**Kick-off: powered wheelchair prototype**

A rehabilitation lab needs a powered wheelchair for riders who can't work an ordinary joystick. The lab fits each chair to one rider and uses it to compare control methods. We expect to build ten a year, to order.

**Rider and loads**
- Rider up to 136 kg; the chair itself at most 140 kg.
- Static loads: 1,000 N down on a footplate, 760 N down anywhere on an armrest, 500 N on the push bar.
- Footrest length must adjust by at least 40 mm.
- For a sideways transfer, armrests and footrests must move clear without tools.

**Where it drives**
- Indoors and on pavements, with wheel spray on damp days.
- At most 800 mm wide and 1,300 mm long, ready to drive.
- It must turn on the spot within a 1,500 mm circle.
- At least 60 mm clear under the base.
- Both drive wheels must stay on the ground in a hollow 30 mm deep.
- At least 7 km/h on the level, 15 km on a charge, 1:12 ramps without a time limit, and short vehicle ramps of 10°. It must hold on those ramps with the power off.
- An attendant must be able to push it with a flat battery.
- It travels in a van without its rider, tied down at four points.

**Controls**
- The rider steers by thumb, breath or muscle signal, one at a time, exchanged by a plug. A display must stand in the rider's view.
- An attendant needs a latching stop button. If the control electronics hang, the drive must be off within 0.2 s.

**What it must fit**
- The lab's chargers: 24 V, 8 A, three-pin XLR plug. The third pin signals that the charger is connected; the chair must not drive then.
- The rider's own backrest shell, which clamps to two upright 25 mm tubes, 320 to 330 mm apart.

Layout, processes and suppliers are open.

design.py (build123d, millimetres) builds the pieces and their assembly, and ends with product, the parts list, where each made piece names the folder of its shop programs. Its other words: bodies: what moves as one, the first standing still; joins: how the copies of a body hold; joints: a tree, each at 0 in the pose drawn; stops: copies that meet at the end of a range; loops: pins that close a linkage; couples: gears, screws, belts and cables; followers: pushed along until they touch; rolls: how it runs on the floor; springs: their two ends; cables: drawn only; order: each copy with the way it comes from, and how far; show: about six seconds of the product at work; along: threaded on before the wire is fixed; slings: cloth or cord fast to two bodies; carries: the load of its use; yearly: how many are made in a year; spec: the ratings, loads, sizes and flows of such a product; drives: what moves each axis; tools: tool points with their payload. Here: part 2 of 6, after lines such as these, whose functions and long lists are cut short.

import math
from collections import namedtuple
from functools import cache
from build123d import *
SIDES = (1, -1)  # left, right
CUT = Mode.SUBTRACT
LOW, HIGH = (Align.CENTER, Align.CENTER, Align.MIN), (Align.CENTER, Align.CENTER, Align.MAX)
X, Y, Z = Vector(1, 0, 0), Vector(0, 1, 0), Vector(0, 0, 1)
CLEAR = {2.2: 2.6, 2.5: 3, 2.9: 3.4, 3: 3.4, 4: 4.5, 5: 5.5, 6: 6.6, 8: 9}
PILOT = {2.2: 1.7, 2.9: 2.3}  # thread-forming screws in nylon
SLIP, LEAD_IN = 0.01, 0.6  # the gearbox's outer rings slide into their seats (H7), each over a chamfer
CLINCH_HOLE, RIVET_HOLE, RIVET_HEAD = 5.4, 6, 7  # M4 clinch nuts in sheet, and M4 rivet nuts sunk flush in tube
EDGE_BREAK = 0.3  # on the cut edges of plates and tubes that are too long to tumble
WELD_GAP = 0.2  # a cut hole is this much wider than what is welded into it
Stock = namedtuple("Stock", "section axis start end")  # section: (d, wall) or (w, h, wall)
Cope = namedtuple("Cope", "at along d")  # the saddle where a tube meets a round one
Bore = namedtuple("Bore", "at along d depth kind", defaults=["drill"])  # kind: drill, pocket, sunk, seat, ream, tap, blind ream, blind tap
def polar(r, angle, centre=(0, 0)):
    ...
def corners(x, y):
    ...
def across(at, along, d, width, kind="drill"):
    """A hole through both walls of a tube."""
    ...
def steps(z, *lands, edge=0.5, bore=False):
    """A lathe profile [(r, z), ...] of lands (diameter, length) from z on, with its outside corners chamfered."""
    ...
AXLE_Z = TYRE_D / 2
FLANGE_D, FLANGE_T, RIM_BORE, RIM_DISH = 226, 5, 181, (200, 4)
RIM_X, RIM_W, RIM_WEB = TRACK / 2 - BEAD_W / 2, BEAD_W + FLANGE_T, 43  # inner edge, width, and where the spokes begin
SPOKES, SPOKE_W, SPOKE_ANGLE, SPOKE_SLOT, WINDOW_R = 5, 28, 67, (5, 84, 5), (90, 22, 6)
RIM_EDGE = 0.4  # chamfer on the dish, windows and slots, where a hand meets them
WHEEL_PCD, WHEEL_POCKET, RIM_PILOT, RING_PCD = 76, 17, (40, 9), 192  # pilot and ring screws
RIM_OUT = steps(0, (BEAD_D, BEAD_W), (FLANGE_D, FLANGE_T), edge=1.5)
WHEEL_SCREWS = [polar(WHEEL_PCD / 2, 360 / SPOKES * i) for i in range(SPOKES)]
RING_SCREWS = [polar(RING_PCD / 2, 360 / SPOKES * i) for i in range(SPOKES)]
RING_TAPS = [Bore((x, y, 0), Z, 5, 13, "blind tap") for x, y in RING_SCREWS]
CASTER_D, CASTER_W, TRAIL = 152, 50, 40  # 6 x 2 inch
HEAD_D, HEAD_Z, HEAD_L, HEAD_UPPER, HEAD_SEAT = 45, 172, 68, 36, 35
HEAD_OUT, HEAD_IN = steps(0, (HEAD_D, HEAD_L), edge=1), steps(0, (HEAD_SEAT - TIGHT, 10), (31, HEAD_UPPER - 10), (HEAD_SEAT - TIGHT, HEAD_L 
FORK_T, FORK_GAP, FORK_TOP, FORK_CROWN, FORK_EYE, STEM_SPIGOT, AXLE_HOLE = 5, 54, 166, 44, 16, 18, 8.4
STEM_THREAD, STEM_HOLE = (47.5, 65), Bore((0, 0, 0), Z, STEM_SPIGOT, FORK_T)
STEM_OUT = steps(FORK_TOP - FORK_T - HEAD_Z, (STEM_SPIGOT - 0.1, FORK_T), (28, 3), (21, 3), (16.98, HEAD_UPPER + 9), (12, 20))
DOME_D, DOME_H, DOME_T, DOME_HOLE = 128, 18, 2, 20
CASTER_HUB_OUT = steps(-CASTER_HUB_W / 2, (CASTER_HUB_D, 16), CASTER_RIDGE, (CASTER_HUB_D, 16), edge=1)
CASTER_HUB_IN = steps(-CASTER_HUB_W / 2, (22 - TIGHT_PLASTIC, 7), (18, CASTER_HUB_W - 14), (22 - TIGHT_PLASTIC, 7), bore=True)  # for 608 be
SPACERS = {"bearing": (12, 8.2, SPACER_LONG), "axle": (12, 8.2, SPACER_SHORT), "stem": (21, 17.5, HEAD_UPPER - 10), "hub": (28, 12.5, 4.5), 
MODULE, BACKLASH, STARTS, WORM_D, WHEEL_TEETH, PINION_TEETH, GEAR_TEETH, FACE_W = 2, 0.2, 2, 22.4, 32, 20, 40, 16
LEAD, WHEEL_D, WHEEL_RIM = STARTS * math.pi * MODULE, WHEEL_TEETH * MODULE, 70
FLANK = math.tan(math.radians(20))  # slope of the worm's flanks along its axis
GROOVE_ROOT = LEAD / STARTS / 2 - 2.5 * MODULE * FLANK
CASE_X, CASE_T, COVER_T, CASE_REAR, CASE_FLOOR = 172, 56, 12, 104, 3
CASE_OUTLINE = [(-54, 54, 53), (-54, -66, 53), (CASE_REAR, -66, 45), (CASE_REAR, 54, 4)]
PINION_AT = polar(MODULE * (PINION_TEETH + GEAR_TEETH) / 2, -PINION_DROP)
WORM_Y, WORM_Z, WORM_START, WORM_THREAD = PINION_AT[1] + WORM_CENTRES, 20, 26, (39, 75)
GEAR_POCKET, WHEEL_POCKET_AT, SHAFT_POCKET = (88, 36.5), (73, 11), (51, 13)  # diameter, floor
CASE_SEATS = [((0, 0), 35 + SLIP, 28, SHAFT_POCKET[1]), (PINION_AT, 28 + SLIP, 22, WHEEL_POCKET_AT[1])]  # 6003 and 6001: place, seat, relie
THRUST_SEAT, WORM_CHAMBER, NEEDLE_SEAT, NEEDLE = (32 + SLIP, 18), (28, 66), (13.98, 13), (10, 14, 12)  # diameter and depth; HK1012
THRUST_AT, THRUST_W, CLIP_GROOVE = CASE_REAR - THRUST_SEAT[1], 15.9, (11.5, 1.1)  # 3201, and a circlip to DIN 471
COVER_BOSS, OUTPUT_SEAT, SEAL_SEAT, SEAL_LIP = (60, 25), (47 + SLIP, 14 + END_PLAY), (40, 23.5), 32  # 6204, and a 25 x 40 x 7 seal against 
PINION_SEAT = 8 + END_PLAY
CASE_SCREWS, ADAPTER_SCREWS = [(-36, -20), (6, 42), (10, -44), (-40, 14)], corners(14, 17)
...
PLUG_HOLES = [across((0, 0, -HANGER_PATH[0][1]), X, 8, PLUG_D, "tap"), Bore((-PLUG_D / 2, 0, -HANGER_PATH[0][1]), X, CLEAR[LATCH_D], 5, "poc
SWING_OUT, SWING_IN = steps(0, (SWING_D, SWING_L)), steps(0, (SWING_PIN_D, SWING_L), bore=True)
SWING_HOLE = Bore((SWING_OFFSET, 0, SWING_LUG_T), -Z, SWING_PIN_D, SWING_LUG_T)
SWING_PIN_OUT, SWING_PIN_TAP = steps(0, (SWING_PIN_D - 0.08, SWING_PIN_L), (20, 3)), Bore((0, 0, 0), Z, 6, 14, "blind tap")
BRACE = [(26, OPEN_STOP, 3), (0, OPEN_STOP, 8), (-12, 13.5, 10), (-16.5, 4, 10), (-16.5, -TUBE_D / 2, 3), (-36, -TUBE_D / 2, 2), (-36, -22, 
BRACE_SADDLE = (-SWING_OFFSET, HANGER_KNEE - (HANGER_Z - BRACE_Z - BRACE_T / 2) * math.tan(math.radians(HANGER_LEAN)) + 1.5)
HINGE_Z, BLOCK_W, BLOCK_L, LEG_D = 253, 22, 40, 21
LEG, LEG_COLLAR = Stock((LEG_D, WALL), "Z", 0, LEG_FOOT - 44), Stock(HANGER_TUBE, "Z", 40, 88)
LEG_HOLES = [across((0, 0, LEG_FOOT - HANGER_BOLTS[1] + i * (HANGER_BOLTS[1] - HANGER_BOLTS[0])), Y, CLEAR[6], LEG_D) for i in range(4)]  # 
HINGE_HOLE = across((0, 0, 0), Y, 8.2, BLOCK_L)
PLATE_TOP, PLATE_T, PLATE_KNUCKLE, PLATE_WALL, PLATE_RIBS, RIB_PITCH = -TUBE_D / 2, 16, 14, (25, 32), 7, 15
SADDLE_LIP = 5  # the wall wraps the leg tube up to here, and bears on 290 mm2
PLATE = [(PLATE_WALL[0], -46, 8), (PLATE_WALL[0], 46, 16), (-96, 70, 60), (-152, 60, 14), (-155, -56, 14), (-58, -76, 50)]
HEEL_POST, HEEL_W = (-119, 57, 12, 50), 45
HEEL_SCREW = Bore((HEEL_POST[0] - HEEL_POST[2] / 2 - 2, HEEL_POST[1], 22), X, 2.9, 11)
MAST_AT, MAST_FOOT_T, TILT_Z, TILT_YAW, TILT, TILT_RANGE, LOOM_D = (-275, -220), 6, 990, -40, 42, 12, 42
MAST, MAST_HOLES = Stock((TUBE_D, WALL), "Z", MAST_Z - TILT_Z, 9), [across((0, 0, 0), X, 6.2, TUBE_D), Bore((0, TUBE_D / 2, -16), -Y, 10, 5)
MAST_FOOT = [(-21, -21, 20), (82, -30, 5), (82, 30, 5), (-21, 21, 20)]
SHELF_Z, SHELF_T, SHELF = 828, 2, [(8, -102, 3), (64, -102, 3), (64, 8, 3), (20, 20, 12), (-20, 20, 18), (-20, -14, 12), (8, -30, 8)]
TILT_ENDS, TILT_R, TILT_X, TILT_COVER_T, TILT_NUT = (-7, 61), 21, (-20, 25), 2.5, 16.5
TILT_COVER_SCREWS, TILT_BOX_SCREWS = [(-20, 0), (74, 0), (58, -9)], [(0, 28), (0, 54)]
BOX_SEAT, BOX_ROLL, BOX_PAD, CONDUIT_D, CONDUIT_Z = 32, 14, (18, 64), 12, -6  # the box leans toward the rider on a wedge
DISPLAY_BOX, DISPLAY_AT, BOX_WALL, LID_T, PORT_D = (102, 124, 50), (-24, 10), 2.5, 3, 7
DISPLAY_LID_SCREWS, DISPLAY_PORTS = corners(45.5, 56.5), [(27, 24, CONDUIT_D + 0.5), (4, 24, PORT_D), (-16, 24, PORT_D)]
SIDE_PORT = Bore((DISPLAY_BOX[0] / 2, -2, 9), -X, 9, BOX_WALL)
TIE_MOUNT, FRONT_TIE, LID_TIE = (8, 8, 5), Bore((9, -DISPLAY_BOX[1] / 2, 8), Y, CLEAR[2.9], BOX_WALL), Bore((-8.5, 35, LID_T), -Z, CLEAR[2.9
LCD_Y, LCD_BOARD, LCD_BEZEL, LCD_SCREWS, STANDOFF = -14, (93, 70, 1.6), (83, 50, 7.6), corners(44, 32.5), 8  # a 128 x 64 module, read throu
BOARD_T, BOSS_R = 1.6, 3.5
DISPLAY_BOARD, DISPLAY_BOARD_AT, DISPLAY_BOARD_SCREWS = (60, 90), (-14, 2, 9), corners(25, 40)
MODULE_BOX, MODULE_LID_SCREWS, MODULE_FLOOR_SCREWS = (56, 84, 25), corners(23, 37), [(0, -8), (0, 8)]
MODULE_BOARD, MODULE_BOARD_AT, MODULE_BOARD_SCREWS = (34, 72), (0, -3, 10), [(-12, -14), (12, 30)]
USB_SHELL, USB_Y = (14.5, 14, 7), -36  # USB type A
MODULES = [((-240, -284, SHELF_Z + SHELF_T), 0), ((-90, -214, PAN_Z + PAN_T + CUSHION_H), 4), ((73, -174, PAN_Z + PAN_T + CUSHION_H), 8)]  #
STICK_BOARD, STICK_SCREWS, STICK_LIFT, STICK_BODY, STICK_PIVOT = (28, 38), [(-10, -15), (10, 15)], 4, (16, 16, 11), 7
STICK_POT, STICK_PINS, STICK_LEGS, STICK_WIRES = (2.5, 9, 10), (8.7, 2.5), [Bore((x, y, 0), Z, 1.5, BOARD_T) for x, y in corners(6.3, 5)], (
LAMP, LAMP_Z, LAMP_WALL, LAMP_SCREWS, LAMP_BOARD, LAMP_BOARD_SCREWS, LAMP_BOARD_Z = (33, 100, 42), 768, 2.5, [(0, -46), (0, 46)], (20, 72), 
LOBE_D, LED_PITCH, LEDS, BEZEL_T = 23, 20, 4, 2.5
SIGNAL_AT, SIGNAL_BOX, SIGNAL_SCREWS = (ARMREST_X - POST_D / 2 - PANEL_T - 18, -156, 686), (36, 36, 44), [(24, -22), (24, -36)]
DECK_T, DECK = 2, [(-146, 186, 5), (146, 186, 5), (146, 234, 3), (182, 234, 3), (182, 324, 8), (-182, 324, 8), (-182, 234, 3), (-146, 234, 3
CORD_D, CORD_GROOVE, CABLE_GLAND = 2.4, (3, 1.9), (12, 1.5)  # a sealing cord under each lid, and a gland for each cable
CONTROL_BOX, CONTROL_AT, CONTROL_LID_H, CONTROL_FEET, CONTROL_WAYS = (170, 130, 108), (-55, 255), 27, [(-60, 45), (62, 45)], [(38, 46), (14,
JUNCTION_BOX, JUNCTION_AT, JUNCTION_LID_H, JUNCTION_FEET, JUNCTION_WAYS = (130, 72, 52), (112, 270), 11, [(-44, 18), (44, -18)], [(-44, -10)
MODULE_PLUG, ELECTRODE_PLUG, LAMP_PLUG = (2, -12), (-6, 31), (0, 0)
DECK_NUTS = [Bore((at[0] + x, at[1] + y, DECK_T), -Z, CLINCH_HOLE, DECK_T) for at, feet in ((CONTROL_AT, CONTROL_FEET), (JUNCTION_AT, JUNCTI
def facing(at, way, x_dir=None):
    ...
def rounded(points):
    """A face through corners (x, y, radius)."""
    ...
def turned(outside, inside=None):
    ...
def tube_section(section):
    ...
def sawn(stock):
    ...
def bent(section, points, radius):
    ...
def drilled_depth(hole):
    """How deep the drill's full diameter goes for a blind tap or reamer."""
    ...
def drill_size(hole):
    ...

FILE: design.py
def drill(holes):
    """Cuts holes into the piece that is being built."""
    for hole in holes:
        r, core = hole.d / 2, drill_size(hole) / 2
        if "blind" in hole.kind:
            deep = drilled_depth(hole)
            cutter = turned([(r, 0), (r, hole.depth), (core, hole.depth), (core, deep), (0.01, deep + core * math.tan(math.radians(20)))])
        elif hole.kind == "seat":
            cutter = turned([(r + LEAD_IN, 0), (r, LEAD_IN), (r, hole.depth)])
        elif hole.kind == "pocket":
            cutter = turned([(r, 0), (r, hole.depth), (0.01, hole.depth + r * math.tan(math.radians(20)))])
        elif hole.kind == "sunk":
            cutter = turned([(RIVET_HEAD / 2, 0), (r, RIVET_HEAD / 2 - r), (r, hole.depth)])
        else:
            cutter = turned([(r, 0), (r, hole.depth)])
        add(cutter.moved(facing(hole.at, hole.along)), mode=CUT)


def cope(saddles):
    for saddle in saddles:
        with Locations(facing(saddle.at, saddle.along)):
            Cylinder(saddle.d / 2, 2 * RAIL_H, mode=CUT)


def circles(points, d):
    """Holes in the sketch that is being drawn."""
    with Locations(*points):
        Circle(d / 2, mode=CUT)


def arc_slot(centre, r, first, last, pin):
    """The slot in which a stop pin runs between two angles, with room at its sides for the scatter of welding."""
    short = math.degrees((SLOT_PLAY / 2 - 0.1) / r)
    SlotArc(Edge.make_three_point_arc(*[polar(r, a, centre) for a in (first + short, (first + last) / 2, last - short)]), pin + SLOT_PLAY, mode=CUT)


def keyseat(key):
    width, length, middle, shaft = key
    with Locations(facing((shaft / 2 - KEYS[width][0], 0, middle), X, Z)):
        add(make_key(width, length, edge=0), mode=CUT)


def keyway(key, start, end):
    width, _, _, shaft = key
    with Locations((0, 0, start)):
        Box(shaft / 2 + KEYS[width][1], width, end - start, align=(Align.MIN, Align.CENTER, Align.MIN), mode=CUT)


def groove(d, middle, width):
    with Locations((0, 0, middle - width / 2)):
        add(make_ring(d, d + 20, width), mode=CUT)


def hexagon(start, end):
    """Mills the clutch's six flats on the piece that is being built."""
    with BuildSketch(Plane.XY.offset(start)) as flats:
        Circle(CLUTCH_BLANK)
        RegularPolygon(CLUTCH_HEX / 2, 6, major_radius=False, mode=CUT)
    extrude(flats.sketch, amount=end - start, mode=CUT)


def screw_bosses(points, top, d, floor=BOX_WALL):
    """Bosses for thread-forming screws, from a box's floor up to top."""
    with Locations(*[(x, y, floor) for x, y in points]):
        Cylinder(BOSS_R, top - floor, align=LOW)
    with Locations(*[(x, y, top) for x, y in points]):
        Cylinder(PILOT[d] / 2, min(top - 1.2, 12), align=HIGH, mode=CUT)


def shifted(points, by):
    return [(x + by[0], y + by[1]) for x, y in points]


@cache
def gear_face(teeth):
    """Involute teeth of 20 degrees, the first on +x."""
    pressure, pitch_r = math.radians(20), teeth * MODULE / 2
    base, tip, root = pitch_r * math.cos(pressure), pitch_r + MODULE, pitch_r - 1.25 * MODULE

    def half(r):
        roll = math.acos(min(1, base / r))
        return math.degrees((math.pi * MODULE / 2 - BACKLASH) / (2 * pitch_r) + math.tan(pressure) - pressure - math.tan(roll) + roll)

    foot = max(base, root)
    radii = [foot + (tip - foot) * (i / 4) ** 1.4 for i in range(5)]
    with BuildSketch() as sketch:
        with BuildLine():
            for at in (360 / teeth * i for i in range(teeth)):
                for way in SIDES:
                    Spline([polar(r, at + way * half(r)) for r in radii])
                    if root < foot:
                        Line(polar(root, at + way * half(foot)), polar(foot, at + way * half(foot)))
                RadiusArc(polar(tip, at - half(tip)), polar(tip, at + half(tip)), -tip)
                RadiusArc(polar(root, at + half(foot)), polar(root, at + 360 / teeth - half(foot)), -root)
        make_face()
    return sketch.face()


def hob(teeth, start, end):
    """Cuts the tooth gaps out of the blank that is being built."""
    with BuildSketch(Plane.XY.offset(start)) as gaps:
        Circle(MODULE * (teeth + 4) / 2)
        add(gear_face(teeth), mode=CUT)
    extrude(gaps.sketch, amount=end - start, dir=Z, mode=CUT)


# ================================================================ base frame
def make_side_rail():
    with BuildPart() as rail:
        add(sawn(SIDE_RAIL))
        cope(SIDE_RAIL_COPES)
        drill(SIDE_RAIL_HOLES)
    return rail.part


def make_front_rail():
    return sawn(FRONT_RAIL)


def make_rear_rail():
    return sawn(REAR_RAIL)


def make_socket():
    with BuildPart() as socket:
        add(sawn(SOCKET))
        drill(SOCKET_HOLES)
    return socket.part


def make_pivot_post():
    with BuildPart() as post:
        add(sawn(PIVOT_POST))
        drill(PIVOT_POST_HOLES)
    return post.part


def make_pivot_stud():
    with BuildPart() as stud:
        add(turned(STUD_OUT))
        drill([STUD_TAP])
    return stud.part


def make_stop_pin():
    return turned(STOP_PIN_OUT)


def make_long_boss():
    with BuildPart() as boss:
        add(turned(LONG_BOSS_OUT))
        drill([BOSS_TAP, BOSS_SOCKET])
    return boss.part


def make_short_boss():
    with BuildPart() as boss:
        add(turned(SHORT_BOSS_OUT))
        drill([BOSS_TAP, BOSS_SOCKET])
    return boss.part


def make_spring_lug():
    with BuildPart() as lug:
        with BuildSketch():
            add(rounded(SPRING_LUG))
            Circle(BOSS_SPIGOT / 2, mode=CUT)
        extrude(amount=LUG_T)
    return lug.part


def make_rear_lug():
    with BuildPart() as lug:
        with BuildSketch():
            add(rounded(REAR_LUG))
            circles([REAR_TOP], BOSS_SPIGOT)
            circles([REAR_PIVOT], REAR_PIN_D)
            circles([LUG_WAY[:2]], LUG_WAY[2])
            with Locations(REAR_EYE[0]):
                SlotOverall(*REAR_EYE[1:], mode=CUT)
            arc_slot(REAR_PIVOT, REAR_STOP_R, -REAR_DROP, REAR_LIFT, REAR_PIN_D)
        extrude(amount=CARRIER_T)
    return lug.part


def make_cable_bridge():
    with BuildPart() as bridge:
        with BuildSketch():
            RectangleRounded(2 * (REAR_LUG_X + 4), BRIDGE_W, 2)
        extrude(amount=BRIDGE_T)
        drill(BRIDGE_TAPS)
    return bridge.part


def channel(width, height, t):
    """The section of a sheet bent to a U on a radius of one thickness; its floor lies on y = 0."""
    half = width / 2
    return rounded([(-half, height, 0), (-half, 0, 2 * t), (half, 0, 2 * t), (half, height, 0), (half - t, height, 0), (half - t, t, t), (t - half, t, t), (t - half, height, 0)])


def make_battery_tray():
    with BuildPart() as tray:
        with BuildSketch(Plane.XZ.offset(-TRAY_Y[1])):
            add(channel(2 * RAIL_IN, TRAY_SIDE, TRAY_T))
        extrude(amount=TRAY_Y[1] - TRAY_Y[0])
        with BuildSketch():
            with Locations(*STRAP_SLOTS):
                SlotOverall(*STRAP_SLOT, rotation=90)
        extrude(amount=TRAY_T, mode=CUT)
        drill(TRAY_NUTS + [across((0, y, z - TRAY_Z), X, d, 2 * RAIL_IN) for y, z, d in TRAY_WINDOWS])
    return tray.part


def make_battery_stop():
    return sawn(BATTERY_STOP)


def make_rear_wall():
    half, bottom, top = RAIL_IN - TRAY_T, TRAY_Z + TRAY_T, TRAY_Z + TRAY_H
    with BuildPart() as wall:
        with BuildSketch():
            add(rounded([(-half, bottom, 2.5), (half, bottom, 2.5), (half, top, 1), (-half, top, 1)]))
            circles([GROMMET_AT], 30)
        extrude(amount=TRAY_T)
        drill(WALL_NUTS)
    return wall.part


def make_battery_door():
    """Its face lies on z = 0, and the flanges stand up over the tray's sides."""
    with BuildPart() as door:
        with BuildSketch(Plane.XZ):
            add(channel(2 * (RAIL_IN + TRAY_T), DOOR_FLANGE, TRAY_T))
        extrude(amount=-DOOR_H)
        with BuildSketch():
            half = RAIL_IN - 4 * TRAY_T
            add(rounded([(-half, DOOR_H, 0), (half, DOOR_H, 0), (half, TRAY_H, 5), (-half, TRAY_H, 5)]))
        extrude(amount=TRAY_T)
        drill([across((0, z - TRAY_Z, y - TRAY_Y[0] + 2 * TRAY_T), X, CLEAR[4], 2 * (RAIL_IN + TRAY_T)) for y, z in DOOR_SCREWS])
    return door.part


def make_top_cover():
    front, rear, t = TOP_COVER
    with BuildPart() as cover:
        with BuildSketch():
            with Locations((0, (front + rear) / 2)):
                RectangleRounded(2 * RAIL_OUT - 2, rear - front, 10)
            circles([(k * RAIL_X, y) for k in SIDES for y in TOP_SCREWS], CLEAR[4])
        extrude(amount=t)
    return cover.part


def make_tie_down_loop():
    return bent((LOOP_D, 0), LOOP_PATH, LOOP_R)


# ================================================================ suspension
def about_pivot(point):
    return point[0] - PIVOT[0], point[1] - PIVOT[1]


CARRIER_SCREWS = [about_pivot((y, AXLE_Z + z)) for y, z in CASE_SCREWS]
COUNTERSINK = 18  # ISO 10642 M8


def make_carrier(k=1):
    """The plate of a front arm; the screws that hold the gear case are sunk in its inner face."""
    with BuildPart() as carrier:
        with BuildSketch():
            add(rounded(CARRIER))
            Circle((PIVOT_TUBE_D + WELD_GAP) / 2, mode=CUT)
            circles([about_pivot(STRUT_FOOT), about_pivot(LOCK_EYES[1])], BOSS_SPIGOT)
            circles([CARRIER_WINDOW[:2]], CARRIER_WINDOW[2])
            arc_slot((0, 0), STOP_R, 90 - ARM_DROP, 90 + ARM_LIFT, STOP_D)
        extrude(amount=CARRIER_T)
        with Locations(*[facing((x, y, 0), -Z) for x, y in CARRIER_SCREWS]):
            CounterSinkHole(CLEAR[8] / 2, COUNTERSINK / 2, CARRIER_T, 90)
        if k < 0:
            mirror(about=Plane.YZ, mode=Mode.REPLACE)
    return carrier.part


def make_left_carrier():
    return make_carrier(1)


def make_right_carrier():
    return make_carrier(-1)


def make_pivot_tube():
    return turned(PIVOT_TUBE_OUT, PIVOT_TUBE_IN)


def arm_points(k):
    """The arm's centre line, from the head tube's axis."""
    points = [Vector(p) - Vector(ARM_PATH[0]) for p in ARM_PATH]
    points[0] = points[1].normalized() * ARM_COPE
    return [Vector(k * p.X, p.Y, p.Z) for p in points]


def make_arm_tube(k):
    with BuildPart() as arm:
        add(bent(ARM_TUBE, arm_points(k), ARM_BEND))
        cope([Cope((0, 0, 0), Z, HEAD_D)])
    return arm.part


def make_left_arm_tube():
    return make_arm_tube(1)


def make_right_arm_tube():
    return make_arm_tube(-1)


def make_head_tube():
    return turned(HEAD_OUT, HEAD_IN)


def strut_eye(hole=EYE_HOLE):
    """Flats and the pin's hole at the end of a strut."""
    with Locations(*[(k * (EYE_W / 2 + 5), 0, STRUT_EYE[1]) for k in SIDES]):
        Box(10, 2 * STRUT_EYE[0], 2 * STRUT_EYE[0], align=HIGH, mode=CUT)
    drill([hole])


def make_strut_body():
    with BuildPart() as body:
        add(turned(STRUT_BODY_OUT, STRUT_BODY_IN))
        with Locations((0, 0, STRUT_BODY_OUT[0][1])):
            Box(CLEVIS[0], SPRING_D, CLEVIS[1], align=LOW, mode=CUT)
        drill([HEAD_ROOM, BODY_EYE])
    return body.part


def make_strut_rod():
    with BuildPart() as rod:
        add(turned(STRUT_ROD_OUT))
        drill(ROD_HOLES)
        strut_eye(ROD_EYE)
    return rod.part


def make_eye_bush():
    return turned(*spacer_profiles("eye"))


def make_front_spring():
    return sawn(Stock((SPRING_D, SPRING_WIRE), "Z", 0, SPRING_L))


def make_rear_spring():
    """As fitted it is the front one; it is wound shorter."""
    return make_front_spring()


def make_rear_beam():
    with BuildPart() as beam:
        add(sawn(REAR_BEAM))
        cope(REAR_BEAM_COPES)
    return beam.part


def make_trailing_arm():
    with BuildPart() as arm:
        add(sawn(TRAILING_ARM))
        cope(TRAILING_COPES)
        drill(TRAILING_HOLES)
    return arm.part


def make_rear_sleeve():
    return turned(REAR_SLEEVE_OUT, REAR_SLEEVE_IN)


def make_rear_pin():
    with BuildPart() as pin:
        add(turned(REAR_PIN_OUT))
        drill(REAR_PIN_TAPS)
    return pin.part


# ================================================================ casters
FORK_DROP, FORK_STRAIGHT = FORK_TOP - CASTER_D / 2, 30
FORK_SHOULDER = (14, 30)  # length and slope of a flat between crown and leg
FORK_LEG = [(-FORK_CROWN / 2, 0, 0), (FORK_CROWN / 2, 0, 0), (FORK_CROWN / 2, FORK_STRAIGHT, 0), (TRAIL + FORK_EYE, FORK_DROP - 20, 20), (TRAIL + FORK_EYE, FORK_DROP + FORK_EYE, 15), (TRAIL - 18, FORK_DROP + FORK_EYE, 15), (-FORK_CROWN / 2, FORK_STRAIGHT, 0)]


def make_fork():
    """Upside down, as it is bent: the crown lies on z = 0."""
    with BuildPart() as fork:
        with BuildSketch(Plane.XZ):
            half, top, (slope, angle) = FORK_GAP / 2, FORK_DROP + FORK_EYE + 1, FORK_SHOULDER
            run, rise = polar(slope, angle)
            side = [(half + FORK_T - run, 0, 2 * FORK_T), (half + FORK_T, rise, 2 * FORK_T), (half + FORK_T, top, 0), (half, top, 0)]
            side += [(half, rise + FORK_T * math.tan(math.radians(45 - angle / 2)), FORK_T), (half + FORK_T - run - FORK_T * math.tan(math.radians(angle / 2)), FORK_T, FORK_T)]
            add(rounded(side + [(-x, z, r) for x, z, r in side[::-1]]))
        extrude(amount=2 * TRAIL, both=True)
        with BuildSketch(Plane.YZ):
            add(rounded(FORK_LEG))
            circles([(TRAIL, FORK_DROP)], AXLE_HOLE)
        extrude(amount=FORK_GAP, both=True, mode=Mode.INTERSECT)
        Cylinder(STEM_HOLE.d / 2, FORK_T, align=LOW, mode=CUT)
    return fork.part


DOME_R = ((DOME_D / 2) ** 2 + DOME_H**2) / (2 * DOME_H)


def dome_point(r, sphere):
    """On the dome's inside at the distance r from its axis, or over that on the outside."""
    angle = math.asin(r / (DOME_R - DOME_T))
    return sphere * math.sin(angle), DOME_R - DOME_T - sphere * math.cos(angle)


def make_fork_dome():
    """It opens upward, as it is spun."""
    radii = (DOME_HOLE / 2, DOME_D / 4, DOME_D / 2 - 1)
    inner, outer = [[dome_point(r, sphere) for r in radii] for sphere in (DOME_R - DOME_T, DOME_R)]
    with BuildPart() as dome:
        with BuildSketch(Plane.XZ):
            with BuildLine():
                ThreePointArc(*inner)
                ThreePointArc(*outer)
                Line(inner[0], outer[0])
                Line(inner[-1], outer[-1])
            make_face()
        revolve(axis=Axis.Z)
    return dome.part


def make_caster_stem():
    return turned(STEM_OUT)


def make_caster_hub():
    return turned(CASTER_HUB_OUT, CASTER_HUB_IN)


def spacer_profiles(kind):
    outside, bore, length = SPACERS[kind]
    return steps(0, (outside, length), edge=0.2), steps(0, (bore, length), edge=0.2, bore=True)


def make_bearing_spacer():
    return turned(*spacer_profiles("bearing"))


def make_axle_spacer():
    return turned(*spacer_profiles("axle"))


def make_stem_spacer():
    return turned(*spacer_profiles("stem"))


# ================================================================ gearbox and drive wheel
def make_gear_case(k):
    with BuildPart() as case:
        with BuildSketch():
            add(rounded(CASE_OUTLINE))
        extrude(amount=CASE_T)
        for at, (d, floor) in (((0, 0), GEAR_POCKET), ((0, 0), SHAFT_POCKET), (PINION_AT, WHEEL_POCKET_AT)):
            with Locations((*at, floor)):
                Cylinder(d / 2, CASE_T, align=LOW, mode=CUT)
        for at, seat, relief, mouth in CASE_SEATS:
            drill([Bore((*at, mouth), -Z, seat, mouth - CASE_FLOOR, "seat"), Bore((*at, CASE_FLOOR), -Z, relief, 0.5)])
        mouth = Vector(CASE_REAR, WORM_Y, WORM_Z)
        drill([Bore(mouth, -X, *THRUST_SEAT, "seat"), Bore(mouth, -X, *WORM_CHAMBER), Bore(mouth - X * WORM_CHAMBER[1], -X, *NEEDLE_SEAT, "seat")])
        drill([*CASE_FACE_HOLES, *CASE_FOOT_HOLES, *CASE_REAR_HOLES, CAM_SEAT, CAM_KEEPER])
        if k < 0:
            mirror(about=Plane.YZ, mode=Mode.REPLACE)
    return case.part


def make_left_gear_case():
    return make_gear_case(1)


def make_right_gear_case():
    return make_gear_case(-1)


def make_gear_cover(k):
    """It closes the greased case on a film of liquid gasket; two tapped holes jack it off again."""
    with BuildPart() as cover:
        with BuildSketch():
            add(rounded(CASE_OUTLINE))
        extrude(amount=COVER_T)
        Cylinder(COVER_BOSS[0] / 2, COVER_BOSS[1], align=LOW)
        drill([Bore((0, 0, 0), Z, *OUTPUT_SEAT, "seat"), Bore((0, 0, OUTPUT_SEAT[1]), Z, SEAL_SEAT[0], SEAL_SEAT[1] - OUTPUT_SEAT[1], "seat"), Bore((0, 0, 0), Z, SEAL_LIP, COVER_BOSS[1])])
        at, seat, relief, _ = CASE_SEATS[1]
        drill([Bore((*at, 0), Z, seat, PINION_SEAT, "seat"), Bore((*at, PINION_SEAT), Z, relief, 0.5), *COVER_HOLES])
        if k < 0:
            mirror(about=Plane.YZ, mode=Mode.REPLACE)
    return cover.part


def make_left_gear_cover():
    return make_gear_cover(1)


def make_right_gear_cover():
    return make_gear_cover(-1)


def make_worm():
    """Two right-hand starts; one groove passes +x over the wheel's axis."""
    root, over = WORM_D / 2 - 1.25 * MODULE, WORM_D / 2 + MODULE + 0.5
    wide = GROOVE_ROOT / 2 + (over - root) * FLANK
    with BuildPart() as gap:
        with BuildLine() as turn:
            Helix(LEAD, LEAD, WORM_D / 2)
        with BuildSketch(Plane.XZ):
            Polygon((root, -GROOVE_ROOT / 2), (over, -wide), (over, wide), (root, GROOVE_ROOT / 2), align=None)
        sweep(path=turn.wire(), is_frenet=True)
    with BuildPart() as worm:
        add(turned(WORM_OUT))
        for start in range(STARTS):
            for i in range(-2, 2):
                add(gap.part.moved(Pos(0, 0, PINION_AT[0] + i * LEAD) * Rot(0, 0, 360 / STARTS * start)), mode=CUT)
        groove(CLIP_GROOVE[0], THRUST_AT + THRUST_W + CLIP_GROOVE[1] / 2, CLIP_GROOVE[1])
        with Locations((WORM_FLAT[0], 0, WORM_FLAT[1])):
            Box(5, 12, WORM_FLAT[2] - WORM_FLAT[1], align=(Align.MIN, Align.CENTER, Align.MIN), mode=CUT)
    return worm.part


def make_pinion_shaft():
    with BuildPart() as shaft:
        add(turned(PINION_OUT))
        hob(PINION_TEETH, *PINION_FACE)
        keyseat(PINION_KEY)
    return shaft.part


def make_output_gear():
    with BuildPart() as gear:
        add(turned(GEAR_OUT, GEAR_IN))
        hob(GEAR_TEETH, *GEAR_FACE)
        hexagon(GEAR_AT, GEAR_FACE[0])
    return gear.part


def make_clutch_collar():
    with BuildPart() as collar:
        add(turned(COLLAR_OUT, COLLAR_IN))
        groove(COLLAR_GROOVE[0], 0, COLLAR_GROOVE[1])
        with BuildSketch():
            RegularPolygon((CLUTCH_HEX + CLUTCH_PLAY) / 2, 6, major_radius=False)
        extrude(amount=COLLAR_L, both=True, mode=CUT)
    return collar.part

def make_output_shaft():
    d, start, end = SHAFT_RELIEF
    with BuildPart() as shaft:
        add(turned(SHAFT_OUT))
        add(sawn(Stock((d + 4, 2), "Z", start, end)), mode=CUT)
        hexagon(*CLUTCH_FACES)
        keyseat(HUB_KEY)
    return shaft.part


def make_seal_sleeve():
    return turned(SLEEVE_OUT, SLEEVE_IN)


def make_motor_adapter():
    with BuildPart() as adapter:
        add(turned(ADAPTER_OUT, ADAPTER_IN))
        drill(ADAPTER_HOLES)
    return adapter.part


def make_brake_cover():
    """Its open end stands on z = 0, over the motor's rear spigot; the lead leaves through its floor."""
    with BuildPart() as cover:
        Cylinder(MOTOR_D / 2, BRAKE_COVER_L, align=LOW)
        fillet(cover.edges().sort_by(Axis.Z)[-1], 5)
        Cylinder(MOTOR_SPIGOT[0] / 2 + 0.2, BRAKE_COVER_L - BOX_WALL, align=LOW, mode=CUT)
        drill([across((0, 0, MOTOR_SPIGOT[1] / 2), X, CLEAR[3], MOTOR_D), Bore((0, BRAKE_LEAD, BRAKE_COVER_L), -Z, PORT_D, BOX_WALL)])
    return cover.part


def cam_section(play=0):
    with BuildSketch() as section:
        Circle((CAM_D + play) / 2)
        Rectangle(CAM_FLATS + play, 2 * CAM_D, mode=Mode.INTERSECT)
    return section.face()


def make_clutch_cam():
    """Along z from the axle, with its eccentric pin on +x."""
    d, start, end = CAM_PIN
    with BuildPart() as cam:
        add(turned(CAM_OUT))
        for middle, width in CAM_GROOVES:
            groove(CAM_GROOVE_D, middle, width)
        with BuildSketch(Plane.XY.offset(start)):
            Circle(CAM_BORE)
            circles([(CAM_THROW, 0)], d)
        extrude(amount=end - start, mode=CUT)
        with BuildSketch(Plane.XY.offset(LEVER_AT)):
            Circle(CAM_D)
            Rectangle(CAM_FLATS, 2 * CAM_D, mode=CUT)
        extrude(amount=LEVER_SOCKET, mode=CUT)
        drill([CAM_TAP])
    return cam.part


def make_release_lever():
    length, width, height = LEVER_L, LEVER_W, LEVER_H
    with BuildPart() as lever:
        with BuildSketch():
            with Locations((0, length / 2)):
                SlotCenterToCenter(length, width, rotation=90)
        extrude(amount=height)
        fillet(lever.edges().group_by(Axis.Z)[-1], 2)
        with BuildSketch():
            add(cam_section(0.3))
        extrude(amount=LEVER_SOCKET, mode=CUT)
        drill([Bore((0, 0, 0), Z, CLEAR[4], height)])
    return lever.part


def make_wheel_hub():
    with BuildPart() as hub:
        add(turned(HUB_OUT, HUB_IN))
        keyway(HUB_KEY, HUB_AT, NUT_AT)
        drill(HUB_TAPS)
    return hub.part


def make_hub_washer():
    return turned(*spacer_profiles("hub"))


def rim_window():
    """The opening between the spoke on +x and the next."""
    outer, nose, corner = WINDOW_R
    apex = polar(SPOKE_W / 2 / math.sin(math.pi / SPOKES), 180 / SPOKES)
    with BuildSketch() as window:
        Polygon(apex, polar(2 * outer, 0, apex), polar(2 * outer, 360 / SPOKES, apex), align=None)
        Circle(outer, mode=Mode.INTERSECT)
        fillet(window.vertices().sort_by_distance((0, 0, 0))[1:], corner)
        fillet(window.vertices().sort_by_distance((0, 0, 0))[0], nose)
    return window.face()


def make_rim():
    face, (slot_w, slot_end, slot_depth) = RIM_W - RIM_DISH[1], SPOKE_SLOT
    with BuildPart() as rim:
        add(turned(RIM_OUT))
        Cylinder(RIM_BORE / 2, RIM_WEB, align=LOW, mode=CUT)
        Cylinder(RIM_PILOT[0] / 2, RIM_WEB + RIM_PILOT[1], align=LOW, mode=CUT)
        with Locations((0, 0, face)):
            Cylinder(RIM_DISH[0] / 2, RIM_DISH[1], align=LOW, mode=CUT)
        with BuildSketch(Plane.XY.offset(face)):
            with PolarLocations(0, SPOKES):
                add(rim_window())
        extrude(amount=RIM_WEB - face, mode=CUT)
        with BuildSketch(Plane.XY.offset(face)):
            with PolarLocations((WHEEL_PCD / 2 + slot_end) / 2, SPOKES):
                SlotCenterToCenter(slot_end - WHEEL_PCD / 2, slot_w)
            with Locations(*WHEEL_SCREWS):
                Circle(WHEEL_POCKET / 2)
        extrude(amount=-slot_depth, mode=CUT)
        flange, spokes = [rim.faces().filter_by(Plane.XY).filter_by_position(Axis.Z, z - 0.1, z + 0.1)[0] for z in (RIM_W, face)]
        chamfer([edge for wire in flange.inner_wires() + spokes.inner_wires() for edge in wire.edges()], RIM_EDGE)
        drill([Bore((x, y, face), -Z, CLEAR[8], face - RIM_WEB) for x, y in WHEEL_SCREWS] + RING_TAPS)
    return rim.part


def make_rim_ring():
    with BuildPart() as ring:
        with BuildSketch():
            Circle(FLANGE_D / 2)
            Circle(RIM_BORE / 2 - 4, mode=CUT)
            circles(RING_SCREWS, CLEAR[5])
        extrude(amount=FLANGE_T)
    return ring.part


# ================================================================ seat
def make_seat_rail():
    with BuildPart() as rail:
        add(sawn(SEAT_RAIL))
        with Locations((SEAT_RAIL_W / 2, sum(SEAT_RAIL_Y) / 2, 0)):
            Box(2 * RAIL_GROOVE[1], SEAT_RAIL.end - SEAT_RAIL.start, RAIL_GROOVE[0], mode=CUT)
    return rail.part


def make_seat_bar():
    return sawn(SEAT_BAR)


def make_seat_post():
    with BuildPart() as post:
        add(sawn(SEAT_POST))
        drill(POST_HOLES)
    return post.part


def make_pan_rail():
    with BuildPart() as rail:
        add(sawn(PAN_RAIL))
        cope(PAN_RAIL_COPES)
        drill(PAN_RAIL_NUTS)
    return rail.part


def make_seat_pan():
    half = PAN_X + RAIL_W / 2
    with BuildPart() as pan:
        with BuildSketch():
            add(rounded([(-half, PAN_Y[0], 60), (half, PAN_Y[0], 60), (half, PAN_Y[1], 8), (-half, PAN_Y[1], 8)]))
            circles([(k * PAN_X, y) for k in SIDES for y in PAN_SCREWS], CLEAR[4])
        extrude(amount=PAN_T)
    return pan.part


@cache
def cushion_body(skin):
    """The cushion's shape, less a skin on top and sides."""
    with BuildPart() as body:
        for z, inset in CUSHION_LEVELS:
            slope = z / CUSHION_H
            half, front, rear = [abs(v) - inset - skin * (1 - 0.7 * slope**2) for v in (CUSHION_W / 2, *CUSHION_Y)]
            nose, tail = CUSHION_R[0] - inset / 2, CUSHION_R[1] - inset / 2
            with BuildSketch(Plane.XY.offset(z - skin * slope**2)):
                add(rounded([(-half, -front, nose), (half, -front, nose), (half, rear + inset / 2, tail), (-half, rear + inset / 2, tail)]))
        loft()
    return body.part


def make_cushion():
    return cushion_body(CLOTH)


def make_cushion_cover():
    with BuildPart() as cover:
        add(cushion_body(0))
        add(cushion_body(CLOTH), mode=CUT)
    return cover.part


def make_cane():
    with BuildPart() as cane:
        add(sawn(CANE_TUBE))
        chamfer(cane.edges().filter_by(GeomType.CIRCLE), EDGE_BREAK)
        drill(CANE_HOLES)
    return cane.part


def make_cane_top():
    with BuildPart() as top:
        add(bent(CANE_TUBE.section, CANE_PATH, BEND_R))
        drill([BAR_HOLE])
    return top.part


def make_cane_spigot():
    with BuildPart() as spigot:
        add(turned(SPIGOT_OUT, SPIGOT_IN))
        drill([SPIGOT_HOLE])
    return spigot.part


def make_cane_plate():
    with BuildPart() as plate:
        with BuildSketch():
            add(rounded(CANE_PLATE))
            circles([polar(z, 90 - CANE_LEAN) for z in CANE_BOLTS], CLEAR[6])
        extrude(amount=CANE_PLATE_T)
    return plate.part


def make_cane_grip():
    """Its closed end lies over z = 0; the push bar and its screw pass through it."""
    d, length = GRIP
    with BuildPart() as grip:
        with Locations((0, 0, 6)):
            Cylinder(d / 2, length + 6, align=HIGH)
        fillet(grip.edges().sort_by(Axis.Z)[-1], 11)
        fillet(grip.edges().filter_by(GeomType.CIRCLE).sort_by(Axis.Z)[0], 2)
        Cylinder(TUBE_D / 2 + 0.15, length, align=HIGH, mode=CUT)
        drill([across((0, 0, BAR_AT - CANE_REACH), X, 14.5, d)])
    return grip.part


def make_push_bar():
    with BuildPart() as bar:
        add(turned(BAR_OUT))
        drill(BAR_TAPS)
    return bar.part


def make_bar_pad():
    return sawn(BAR_PAD)


def make_flap_bracket():
    """Its top face lies on z = 0, and its outer faces meet on the x axis."""
    reach, t = BRACKET_REACH, WALL
    toe, inner = polar(BRACKET_LEG, 270 - FLAP_LEAN), (t * math.tan(math.radians(45 - FLAP_LEAN / 2)), -t)
    with BuildPart() as bracket:
        with BuildSketch(Plane.YZ):
            add(rounded([(reach, 0, 0), (0, 0, 2 * t), (*toe, 0), (*polar(t, -FLAP_LEAN, toe), 0), (*inner, t), (reach, -t, 0)]))
        extrude(amount=BRACKET_W / 2, both=True)
        drill(BRACKET_NUTS)
    return bracket.part


BRACKET_NUTS = [Bore((x, *polar(-s, 270 - FLAP_LEAN)), Vector(0, *polar(1, -FLAP_LEAN)), CLINCH_HOLE, WALL) for x, s in FLAP_SCREWS]


def make_front_flap():
    half = FLAP_W / 2
    with BuildPart() as flap:
        with BuildSketch():
            add(rounded([(-half, -FLAP_L, FLAP_R), (half, -FLAP_L, FLAP_R), (half, -4, 8), (-half, -4, 8)]))
            circles(FLAP_SCREWS, CLEAR[4])
        extrude(amount=FLAP_T)
    return flap.part


def make_deck():
    with BuildPart() as deck:
        with BuildSketch():
            add(rounded(DECK))
            circles(shifted(CONTROL_WAYS, CONTROL_AT) + shifted(JUNCTION_WAYS, JUNCTION_AT), CABLE_GLAND[0] + 7)
        extrude(amount=DECK_T)
        drill(DECK_NUTS)
    return deck.part


# ================================================================ armrests
def make_arm_post():
    with BuildPart() as post:
        add(sawn(ARM_POST))
        cope(ARM_POST_COPES)
        drill(ARM_POST_HOLES)
    return post.part


def make_arm_bar(k):
    with BuildPart() as bar:
        add(sawn(ARM_BAR[k]))
        drill(ARM_BAR_HOLES[k])
    return bar.part


def make_left_arm_bar():
    return make_arm_bar(1)


def make_right_arm_bar():
    return make_arm_bar(-1)


def handle_sweep(section, start):
    """Forward from the post, then down and back."""
    with BuildPart() as part:
        with BuildLine(Plane.YZ) as path:
            straight = Line((-start, 0), (-HANDLE_REACH, 0))
            arc = JernArc(straight @ 1, (-1, 0), HANDLE_R, HANDLE_TURN)
            PolarLine(arc @ 1, HANDLE_TAIL, 180 + HANDLE_TURN)
        with BuildSketch(Plane.XZ.offset(start)):
            add(tube_section(section))
        sweep(path=path.wire())
    return part.part


def make_handle():
    with BuildPart() as handle:
        add(handle_sweep(HANDLE_TUBE, HANDLE_COPE))
        cope([Cope((0, 0, 0), Z, POST_D)])
    return handle.part


def strip_taps(k):
    return [Bore((0, y, STRIP[1]), -Z, 5, STRIP[1], "tap") for y in PAD_SCREWS[k]]


def make_pad_strip(k):
    with BuildPart() as strip:
        with BuildSketch():
            with Locations((0, sum(PAD_Y[k]) / 2)):
                RectangleRounded(STRIP[0], PAD_Y[k][1] - PAD_Y[k][0] - 30, 4)
        extrude(amount=STRIP[1])
        drill(strip_taps(k))
    return strip.part


def make_left_pad_strip():
    return make_pad_strip(1)


def make_right_pad_strip():
    return make_pad_strip(-1)


def pad_channel():
    """The section of the channel for the bar; its sides lean by 5 degrees."""
    with BuildSketch() as section:
        Trapezoid(POST_D + 4, POST_D / 2 - PAD_RISE, 85, align=(Align.CENTER, Align.MIN))
    return section.face()


def make_arm_pad(k):
    """Its underside lies on z = 0, with a channel for the bar and a seat for the strip."""
    (front, rear), bar = PAD_Y[k], POST_D / 2 - PAD_RISE
    with BuildPart() as pad:
        with BuildSketch():
            with Locations((0, (front + rear) / 2)):
                RectangleRounded(PAD_W, rear - front, PAD_R + 3)
        extrude(amount=PAD_H, taper=2)
        fillet(pad.edges().group_by(Axis.Z)[-1], PAD_R)
        with BuildSketch(Plane.XZ):
            add(pad_channel())
        extrude(amount=2 * (rear - front), both=True, mode=CUT)
        with BuildSketch(Plane.XY.offset(bar)):
            with Locations((0, (front + rear) / 2)):
                RectangleRounded(STRIP[0] + 1, rear - front - 29, 4.5)
        extrude(amount=STRIP[1], taper=2, mode=CUT)
        with Locations(*[(0, y, bar + STRIP[1]) for y in PAD_SCREWS[k]]):
            Cone(4, 3.5, 6, align=LOW, mode=CUT)
    return pad.part


def make_left_arm_pad():
    return make_arm_pad(1)


def make_right_arm_pad():
    return make_arm_pad(-1)


PANEL_SCREWS = [(y, z) for y in ARMREST_Y for z in PANEL_Z]
SIGNAL_FIXINGS = [(SIGNAL_AT[1] - z, SIGNAL_AT[2] + y) for y, z in SIGNAL_SCREWS]


def make_side_panel(k):
    with BuildPart() as panel:
        with BuildSketch():
            front, rear, bottom, top = ARMREST_Y[0] - PANEL_MARGIN, ARMREST_Y[1] + PANEL_MARGIN, PANEL_Z[0] - 4 * PANEL_MARGIN, ARMREST_Z - PAD_RISE
            add(rounded([(front, bottom, 8), (rear, bottom, 8), (rear, top, 8), (front, top, 8)]))
            circles(PANEL_SCREWS, CLEAR[4])
            if k > 0:
                circles(SIGNAL_FIXINGS, CLEAR[2.9])
        extrude(amount=PANEL_T)
    return panel.part


def make_left_side_panel():
    return make_side_panel(1)


def make_right_side_panel():
    return make_side_panel(-1)


# ================================================================ footrests
def make_hanger_post():
    with BuildPart() as post:
        add(sawn(HANGER_POST))
        drill(BUSH_SEATS)
        with BuildSketch(Plane.XZ):
            with Locations((0, LATCH_SLOT[0])):
                SlotOverall(*LATCH_SLOT[1:], rotation=90)
        extrude(amount=TUBE_D, mode=CUT)
    return post.part


def make_latch_bush():
    return turned(LATCH_BUSH_OUT, LATCH_BUSH_IN)


def make_latch_pin():
    with BuildPart() as pin:
        add(turned(LATCH_PIN_OUT))
        drill([LATCH_TAP])
    return pin.part


def make_latch_spring():
    return sawn(Stock(LATCH_SPRING[:2], "Z", 0, LATCH_SPRING_L))


def make_hanger_plug():
    with BuildPart() as plug:
        add(turned(PLUG_OUT))
        drill(PLUG_HOLES)
    return plug.part


def make_swing_pin():
    with BuildPart() as pin:
        add(turned(SWING_PIN_OUT))
        drill([SWING_PIN_TAP])
    return pin.part


def make_swing_lug():
    with BuildPart() as lug:
        with BuildSketch():
            add(rounded([(0, -11, 0), (SWING_OFFSET + 12, -12, 11), (SWING_OFFSET + 12, 12, 11), (0, 11, 0)]))
            Circle(TUBE_D / 2, mode=CUT)
        extrude(amount=SWING_LUG_T)
        drill([SWING_HOLE])
    return lug.part


def make_swing_sleeve():
    return turned(SWING_OUT, SWING_IN)


def make_hanger():
    with BuildPart() as hanger:
        add(bent(HANGER_TUBE, HANGER_PATH, BEND_R))
        drill(HANGER_HOLES)
    return hanger.part


def make_brace():
    with BuildPart() as brace:
        with BuildSketch():
            add(rounded(BRACE))
            Circle((SWING_D + WELD_GAP) / 2, mode=CUT)
            circles([BRACE_SADDLE], TUBE_D)
        extrude(amount=BRACE_T)
    return brace.part


def make_leg_tube():
    with BuildPart() as leg:
        add(sawn(LEG._replace(start=-LEG_D)))
        split(bisect_by=Plane((0, 0, 0), z_dir=(0, *polar(1, 90 + HANGER_LEAN))))
        drill(LEG_HOLES)
    return leg.part


def make_leg_collar():
    return sawn(LEG_COLLAR)


def make_hinge_block():
    with BuildPart() as block:
        Box(BLOCK_W, BLOCK_L, BLOCK_W)
        drill([HINGE_HOLE])
    return block.part


def make_footplate(k):
    """About its hinge. A saddle in the raised outer wall bears on the leg tube and carries the foot."""
    bottom, (outer, top), knuckle = PLATE_TOP - PLATE_T, PLATE_WALL, BLOCK_L / 2 + PLATE_KNUCKLE
    with BuildPart() as plate:
        with BuildSketch(Plane.XY.offset(bottom)):
            add(rounded(PLATE))
        extrude(amount=PLATE_T)
        fillet(plate.edges().group_by(Axis.Z)[-1], 3)
        with BuildSketch(Plane.XY.offset(PLATE_TOP)):
            with Locations((-82, -6)):
                with GridLocations(0, RIB_PITCH, 1, PLATE_RIBS):
                    SlotOverall(118, 7)
        extrude(amount=-2, mode=CUT)
        with BuildSketch(Plane.XY.offset(bottom)):
            with Locations((-88, 0)):
                with GridLocations(38, 34, 3, 3):
                    RectangleRounded(33, 29, 4)
        extrude(amount=PLATE_T - 9, mode=CUT)
        with BuildSketch(Plane.YZ.offset(SADDLE_LIP)):
            add(rounded([(-40, bottom, 0), (knuckle, bottom, 0), (knuckle, 18, 8), (24, top, 8), (-16, top, 10), (-40, 0, 6)]))
        extrude(amount=outer - SADDLE_LIP)
        with BuildSketch(Plane.XZ):
            add(rounded([(-16, PLATE_TOP - 4, 0), (outer - 2, PLATE_TOP - 4, 0), (outer - 2, 11, 0), (-11, 11, 9)]))
        extrude(amount=knuckle, both=True)
        drill([across((0, 0, 0), Y, BLOCK_W * math.sqrt(2) + 1, BLOCK_L), across((0, 0, 0), Y, 8.3, 2 * knuckle), Bore((0, -knuckle, 0), -Y, 16, 20)])
        with Locations((-BLOCK_W / 2 + LEG_D / 2 - 4, 0, PLATE_TOP)):
            Box(BLOCK_W + 8, BLOCK_L, BLOCK_W / 2 + 4 - PLATE_TOP, align=LOW, mode=CUT)
        with Locations(Pos(-0.1, 0, BLOCK_W / 2) * Rot(-HANGER_LEAN, 0, 0)):
            Cylinder(LEG_D / 2 + 0.1, 2 * top, align=LOW, mode=CUT)
        x, y, d, height = HEEL_POST
        with Locations((x, y, PLATE_TOP - 3)):
            Cylinder(d / 2, height + 3, align=LOW)
        chamfer(plate.edges().group_by(Axis.Z)[-1], 1.5)
        drill([HEEL_SCREW._replace(d=PILOT[HEEL_SCREW.d])])
        if k < 0:
            mirror(about=Plane.YZ, mode=Mode.REPLACE)
    return plate.part


def make_left_footplate():
    return make_footplate(1)


def make_right_footplate():
    return make_footplate(-1)


# ================================================================ controls
def make_mast():
    with BuildPart() as mast:
        add(sawn(MAST))
        drill(MAST_HOLES)
    return mast.part


def make_mast_foot():
    with BuildPart() as foot:
        with BuildSketch():
            add(rounded(MAST_FOOT))
            Circle((TUBE_D + WELD_GAP) / 2, mode=CUT)
        extrude(amount=MAST_FOOT_T)
    return foot.part


JOYSTICK_FROM_MAST = (MODULES[0][0][0] - MAST_AT[0], MODULES[0][0][1] - MAST_AT[1])


def make_joystick_shelf():
    with BuildPart() as shelf:
        with BuildSketch():
            add(rounded(SHELF))
            Circle((TUBE_D + WELD_GAP) / 2, mode=CUT)
            circles(shifted(MODULE_FLOOR_SCREWS, JOYSTICK_FROM_MAST), CLEAR[2.9])
        extrude(amount=SHELF_T)
    return shelf.part


def tilt_outline():
    with BuildSketch() as sketch:
        with Locations((sum(TILT_ENDS) / 2, 0)):
            SlotCenterToCenter(TILT_ENDS[1] - TILT_ENDS[0], 2 * TILT_R)
    return sketch.face()


WEDGE = Pos(0, 0, BOX_SEAT) * Rot(0, BOX_ROLL, 0)


def make_tilt_bracket():
    """About its pivot. The mast enters a fan-shaped slot, whose ends are the stops; a sleeve through one cheek presses it on the other."""
    left, right, r = 270 + TILT - TILT_RANGE, 270 + TILT + TILT_RANGE, TUBE_D / 2
    with BuildPart() as bracket:
        with BuildSketch(Plane.YZ.offset(TILT_X[0])):
            add(tilt_outline())
        extrude(amount=TILT_X[1] - TILT_X[0])
        fillet(bracket.faces().sort_by(Axis.X)[0].edges(), 4)
        with Locations((0, sum(BOX_PAD) / 2, 0)):
            Box(26, BOX_PAD[1] - BOX_PAD[0], BOX_SEAT + 6, align=LOW)
        split(bisect_by=Plane(WEDGE), keep=Keep.BOTTOM)
        end = Vector(0, TILT_ENDS[1] + TILT_R, CONDUIT_Z)
        drill([Bore(end, -Y, CONDUIT_D + 0.5, 14), Bore(end, -Y, 10, end.Y)])  # the harness runs through it
        with BuildSketch(Plane.YZ.offset(r)):
            Circle(r + 4)
            Polygon(polar(r, left - 90), polar(60, left, polar(r, left - 90)), polar(60, right, polar(r, right + 90)), polar(r, right + 90), align=None)
        extrude(amount=-TUBE_D - 0.4, mode=CUT)
        with BuildSketch(Plane.YZ.offset(TILT_X[1])):
            RegularPolygon(5.15, 6, major_radius=False)
        extrude(amount=TILT_NUT - TILT_X[1], mode=CUT)
        drill([across((0, 0, 0), X, 6.3, 60), Bore((0, 0, 0), -X, SPACERS["tilt"][0] + 0.4, -TILT_X[0])])
        drill([Bore((TILT_X[1], y, z), -X, PILOT[2.9], 9) for y, z in TILT_COVER_SCREWS] + [Bore((x, y, BOX_SEAT), -Plane(WEDGE).z_dir, PILOT[2.9], 9) for x, y in TILT_BOX_SCREWS])
    return bracket.part


def make_tilt_sleeve():
    return turned(*spacer_profiles("tilt"))


def make_bracket_cover():
    with BuildPart() as cover:
        with BuildSketch():
            add(tilt_outline())
            circles(TILT_COVER_SCREWS, CLEAR[2.9])
        extrude(amount=TILT_COVER_T)
    return cover.part


def open_box(size, wall, radius, lid_screws, d):
    """A box that is open at the top, with a pillar in each corner for the lid's screws."""
    w, l, h = size
    with BuildPart() as box:
        with BuildSketch():
            RectangleRounded(w, l, radius)
        extrude(amount=h)
        with BuildSketch(Plane.XY.offset(wall)):
            Rectangle(w - 2 * wall, l - 2 * wall)
            with Locations(*corners(w / 2, l / 2)):
                RectangleRounded(w - 2 * lid_screws[0][0] + 2 * BOSS_R, l - 2 * lid_screws[0][1] + 2 * BOSS_R, BOSS_R, mode=CUT)
        extrude(amount=h, mode=CUT)
        drill([Bore((x, y, h), -Z, PILOT[d], 10) for x, y in lid_screws])
    return box.part


DISPLAY_FLOOR_SCREWS = shifted(TILT_BOX_SCREWS, (-DISPLAY_AT[0], -DISPLAY_AT[1]))


def make_display_box():
    with BuildPart() as box:
        add(open_box(DISPLAY_BOX, BOX_WALL, 3, DISPLAY_LID_SCREWS, 2.2))
        screw_bosses(shifted(DISPLAY_BOARD_SCREWS, DISPLAY_BOARD_AT), DISPLAY_BOARD_AT[2], 2.2)
        drill([Bore((x, y, 0), Z, CLEAR[2.9], BOX_WALL) for x, y in DISPLAY_FLOOR_SCREWS])
        drill([Bore((x, DISPLAY_BOX[1] / 2, z), -Y, d, BOX_WALL) for x, z, d in DISPLAY_PORTS] + [SIDE_PORT, FRONT_TIE])
    return box.part


def make_display_lid():
    with BuildPart() as lid:
        with BuildSketch():
            RectangleRounded(*DISPLAY_BOX[:2], 3)
            circles(shifted(LCD_SCREWS, (0, LCD_Y)), CLEAR[2.5])
            circles(DISPLAY_LID_SCREWS, CLEAR[2.2])
        extrude(amount=LID_T)
    return lid.part


USB_Z = MODULE_BOARD_AT[2] + BOARD_T


def make_module_box():
    _, l, h = MODULE_BOX
    with BuildPart() as box:
        add(open_box(MODULE_BOX, BOX_WALL, 4, MODULE_LID_SCREWS, 2.2))
        screw_bosses(shifted(MODULE_BOARD_SCREWS, MODULE_BOARD_AT), MODULE_BOARD_AT[2], 2.2)
        with Locations((0, -l / 2, USB_Z - 0.5)):
            Box(USB_SHELL[0] + 1, 2 * BOX_WALL, USB_SHELL[2] + 1, align=LOW, mode=CUT)
        drill([Bore((x, y, 0), Z, CLEAR[2.9], BOX_WALL) for x, y in MODULE_FLOOR_SCREWS] + [Bore((0, l / 2, h - 7), -Y, PORT_D, BOX_WALL)])
    return box.part


def module_lid(port):
    with BuildPart() as lid:
        with BuildSketch():
            RectangleRounded(*MODULE_BOX[:2], 4)
            circles(MODULE_LID_SCREWS, CLEAR[2.2])
            if port:
                Circle(port / 2, mode=CUT)
        extrude(amount=LID_T)
    return lid.part


def make_plain_lid():
    with BuildPart() as lid:
        add(module_lid(0))
        drill([LID_TIE])
    return lid.part


def make_breath_lid():
    return module_lid(PORT_D)

def make_joystick_lid():
    with BuildPart() as lid:
        add(module_lid(0))
        drill([Bore((*STICK_WIRES, 0), Z, PORT_D, LID_T)])
        screw_bosses(STICK_SCREWS, LID_T + STICK_LIFT, 2.2, LID_T)
    return lid.part


def make_lamp_body():
    """It opens along z; its neck, on +y, hangs under the joystick's shelf."""
    w, h, depth = LAMP
    top = SHELF_Z - LAMP_Z
    with BuildPart() as body:
        with BuildSketch():
            SlotOverall(h, w, rotation=90)
        extrude(amount=depth)
        fillet(body.faces().sort_by(Axis.Z)[0].edges(), 5)
        with Locations(facing((0, top, depth / 2), Y)):
            Cylinder(14, top - h / 2 + w / 2, align=HIGH)
        with BuildSketch(Plane.XY.offset(LAMP_WALL)):
            RectangleRounded(w - 2 * LAMP_WALL, 2 * LAMP_SCREWS[1][1] - 2 * BOSS_R, 8)
        extrude(amount=depth, mode=CUT)
        screw_bosses(LAMP_BOARD_SCREWS, LAMP_BOARD_Z, 2.2, LAMP_WALL)
        drill([Bore((x, y, depth), -Z, PILOT[2.9], 9) for x, y in LAMP_SCREWS] + [Bore((*LAMP_PLUG, 0), Z, PORT_D, LAMP_WALL)])
        drill([Bore((x, top, depth / 2 + z), -Y, PILOT[2.9], 11) for x, z in MODULE_FLOOR_SCREWS])
    return body.part


def lens_outline(d):
    """One round lobe before each lamp."""
    with BuildSketch() as outline:
        with GridLocations(0, LED_PITCH, 1, LEDS):
            Circle(d / 2)
        fillet([v for v in outline.vertices() if abs(v.X) < d / 3], 1 + (LOBE_D - d) / 2)
    return outline.face()


def make_lamp_lens():
    with BuildPart() as lens:
        with BuildSketch():
            add(lens_outline(LOBE_D))
        extrude(amount=LID_T)
    return lens.part


def make_lamp_bezel():
    with BuildPart() as bezel:
        with BuildSketch():
            SlotOverall(LAMP[1], LAMP[0], rotation=90)
            add(lens_outline(LOBE_D + 0.1), mode=CUT)
            circles(LAMP_SCREWS, CLEAR[2.9])
        extrude(amount=BEZEL_T)
    return bezel.part
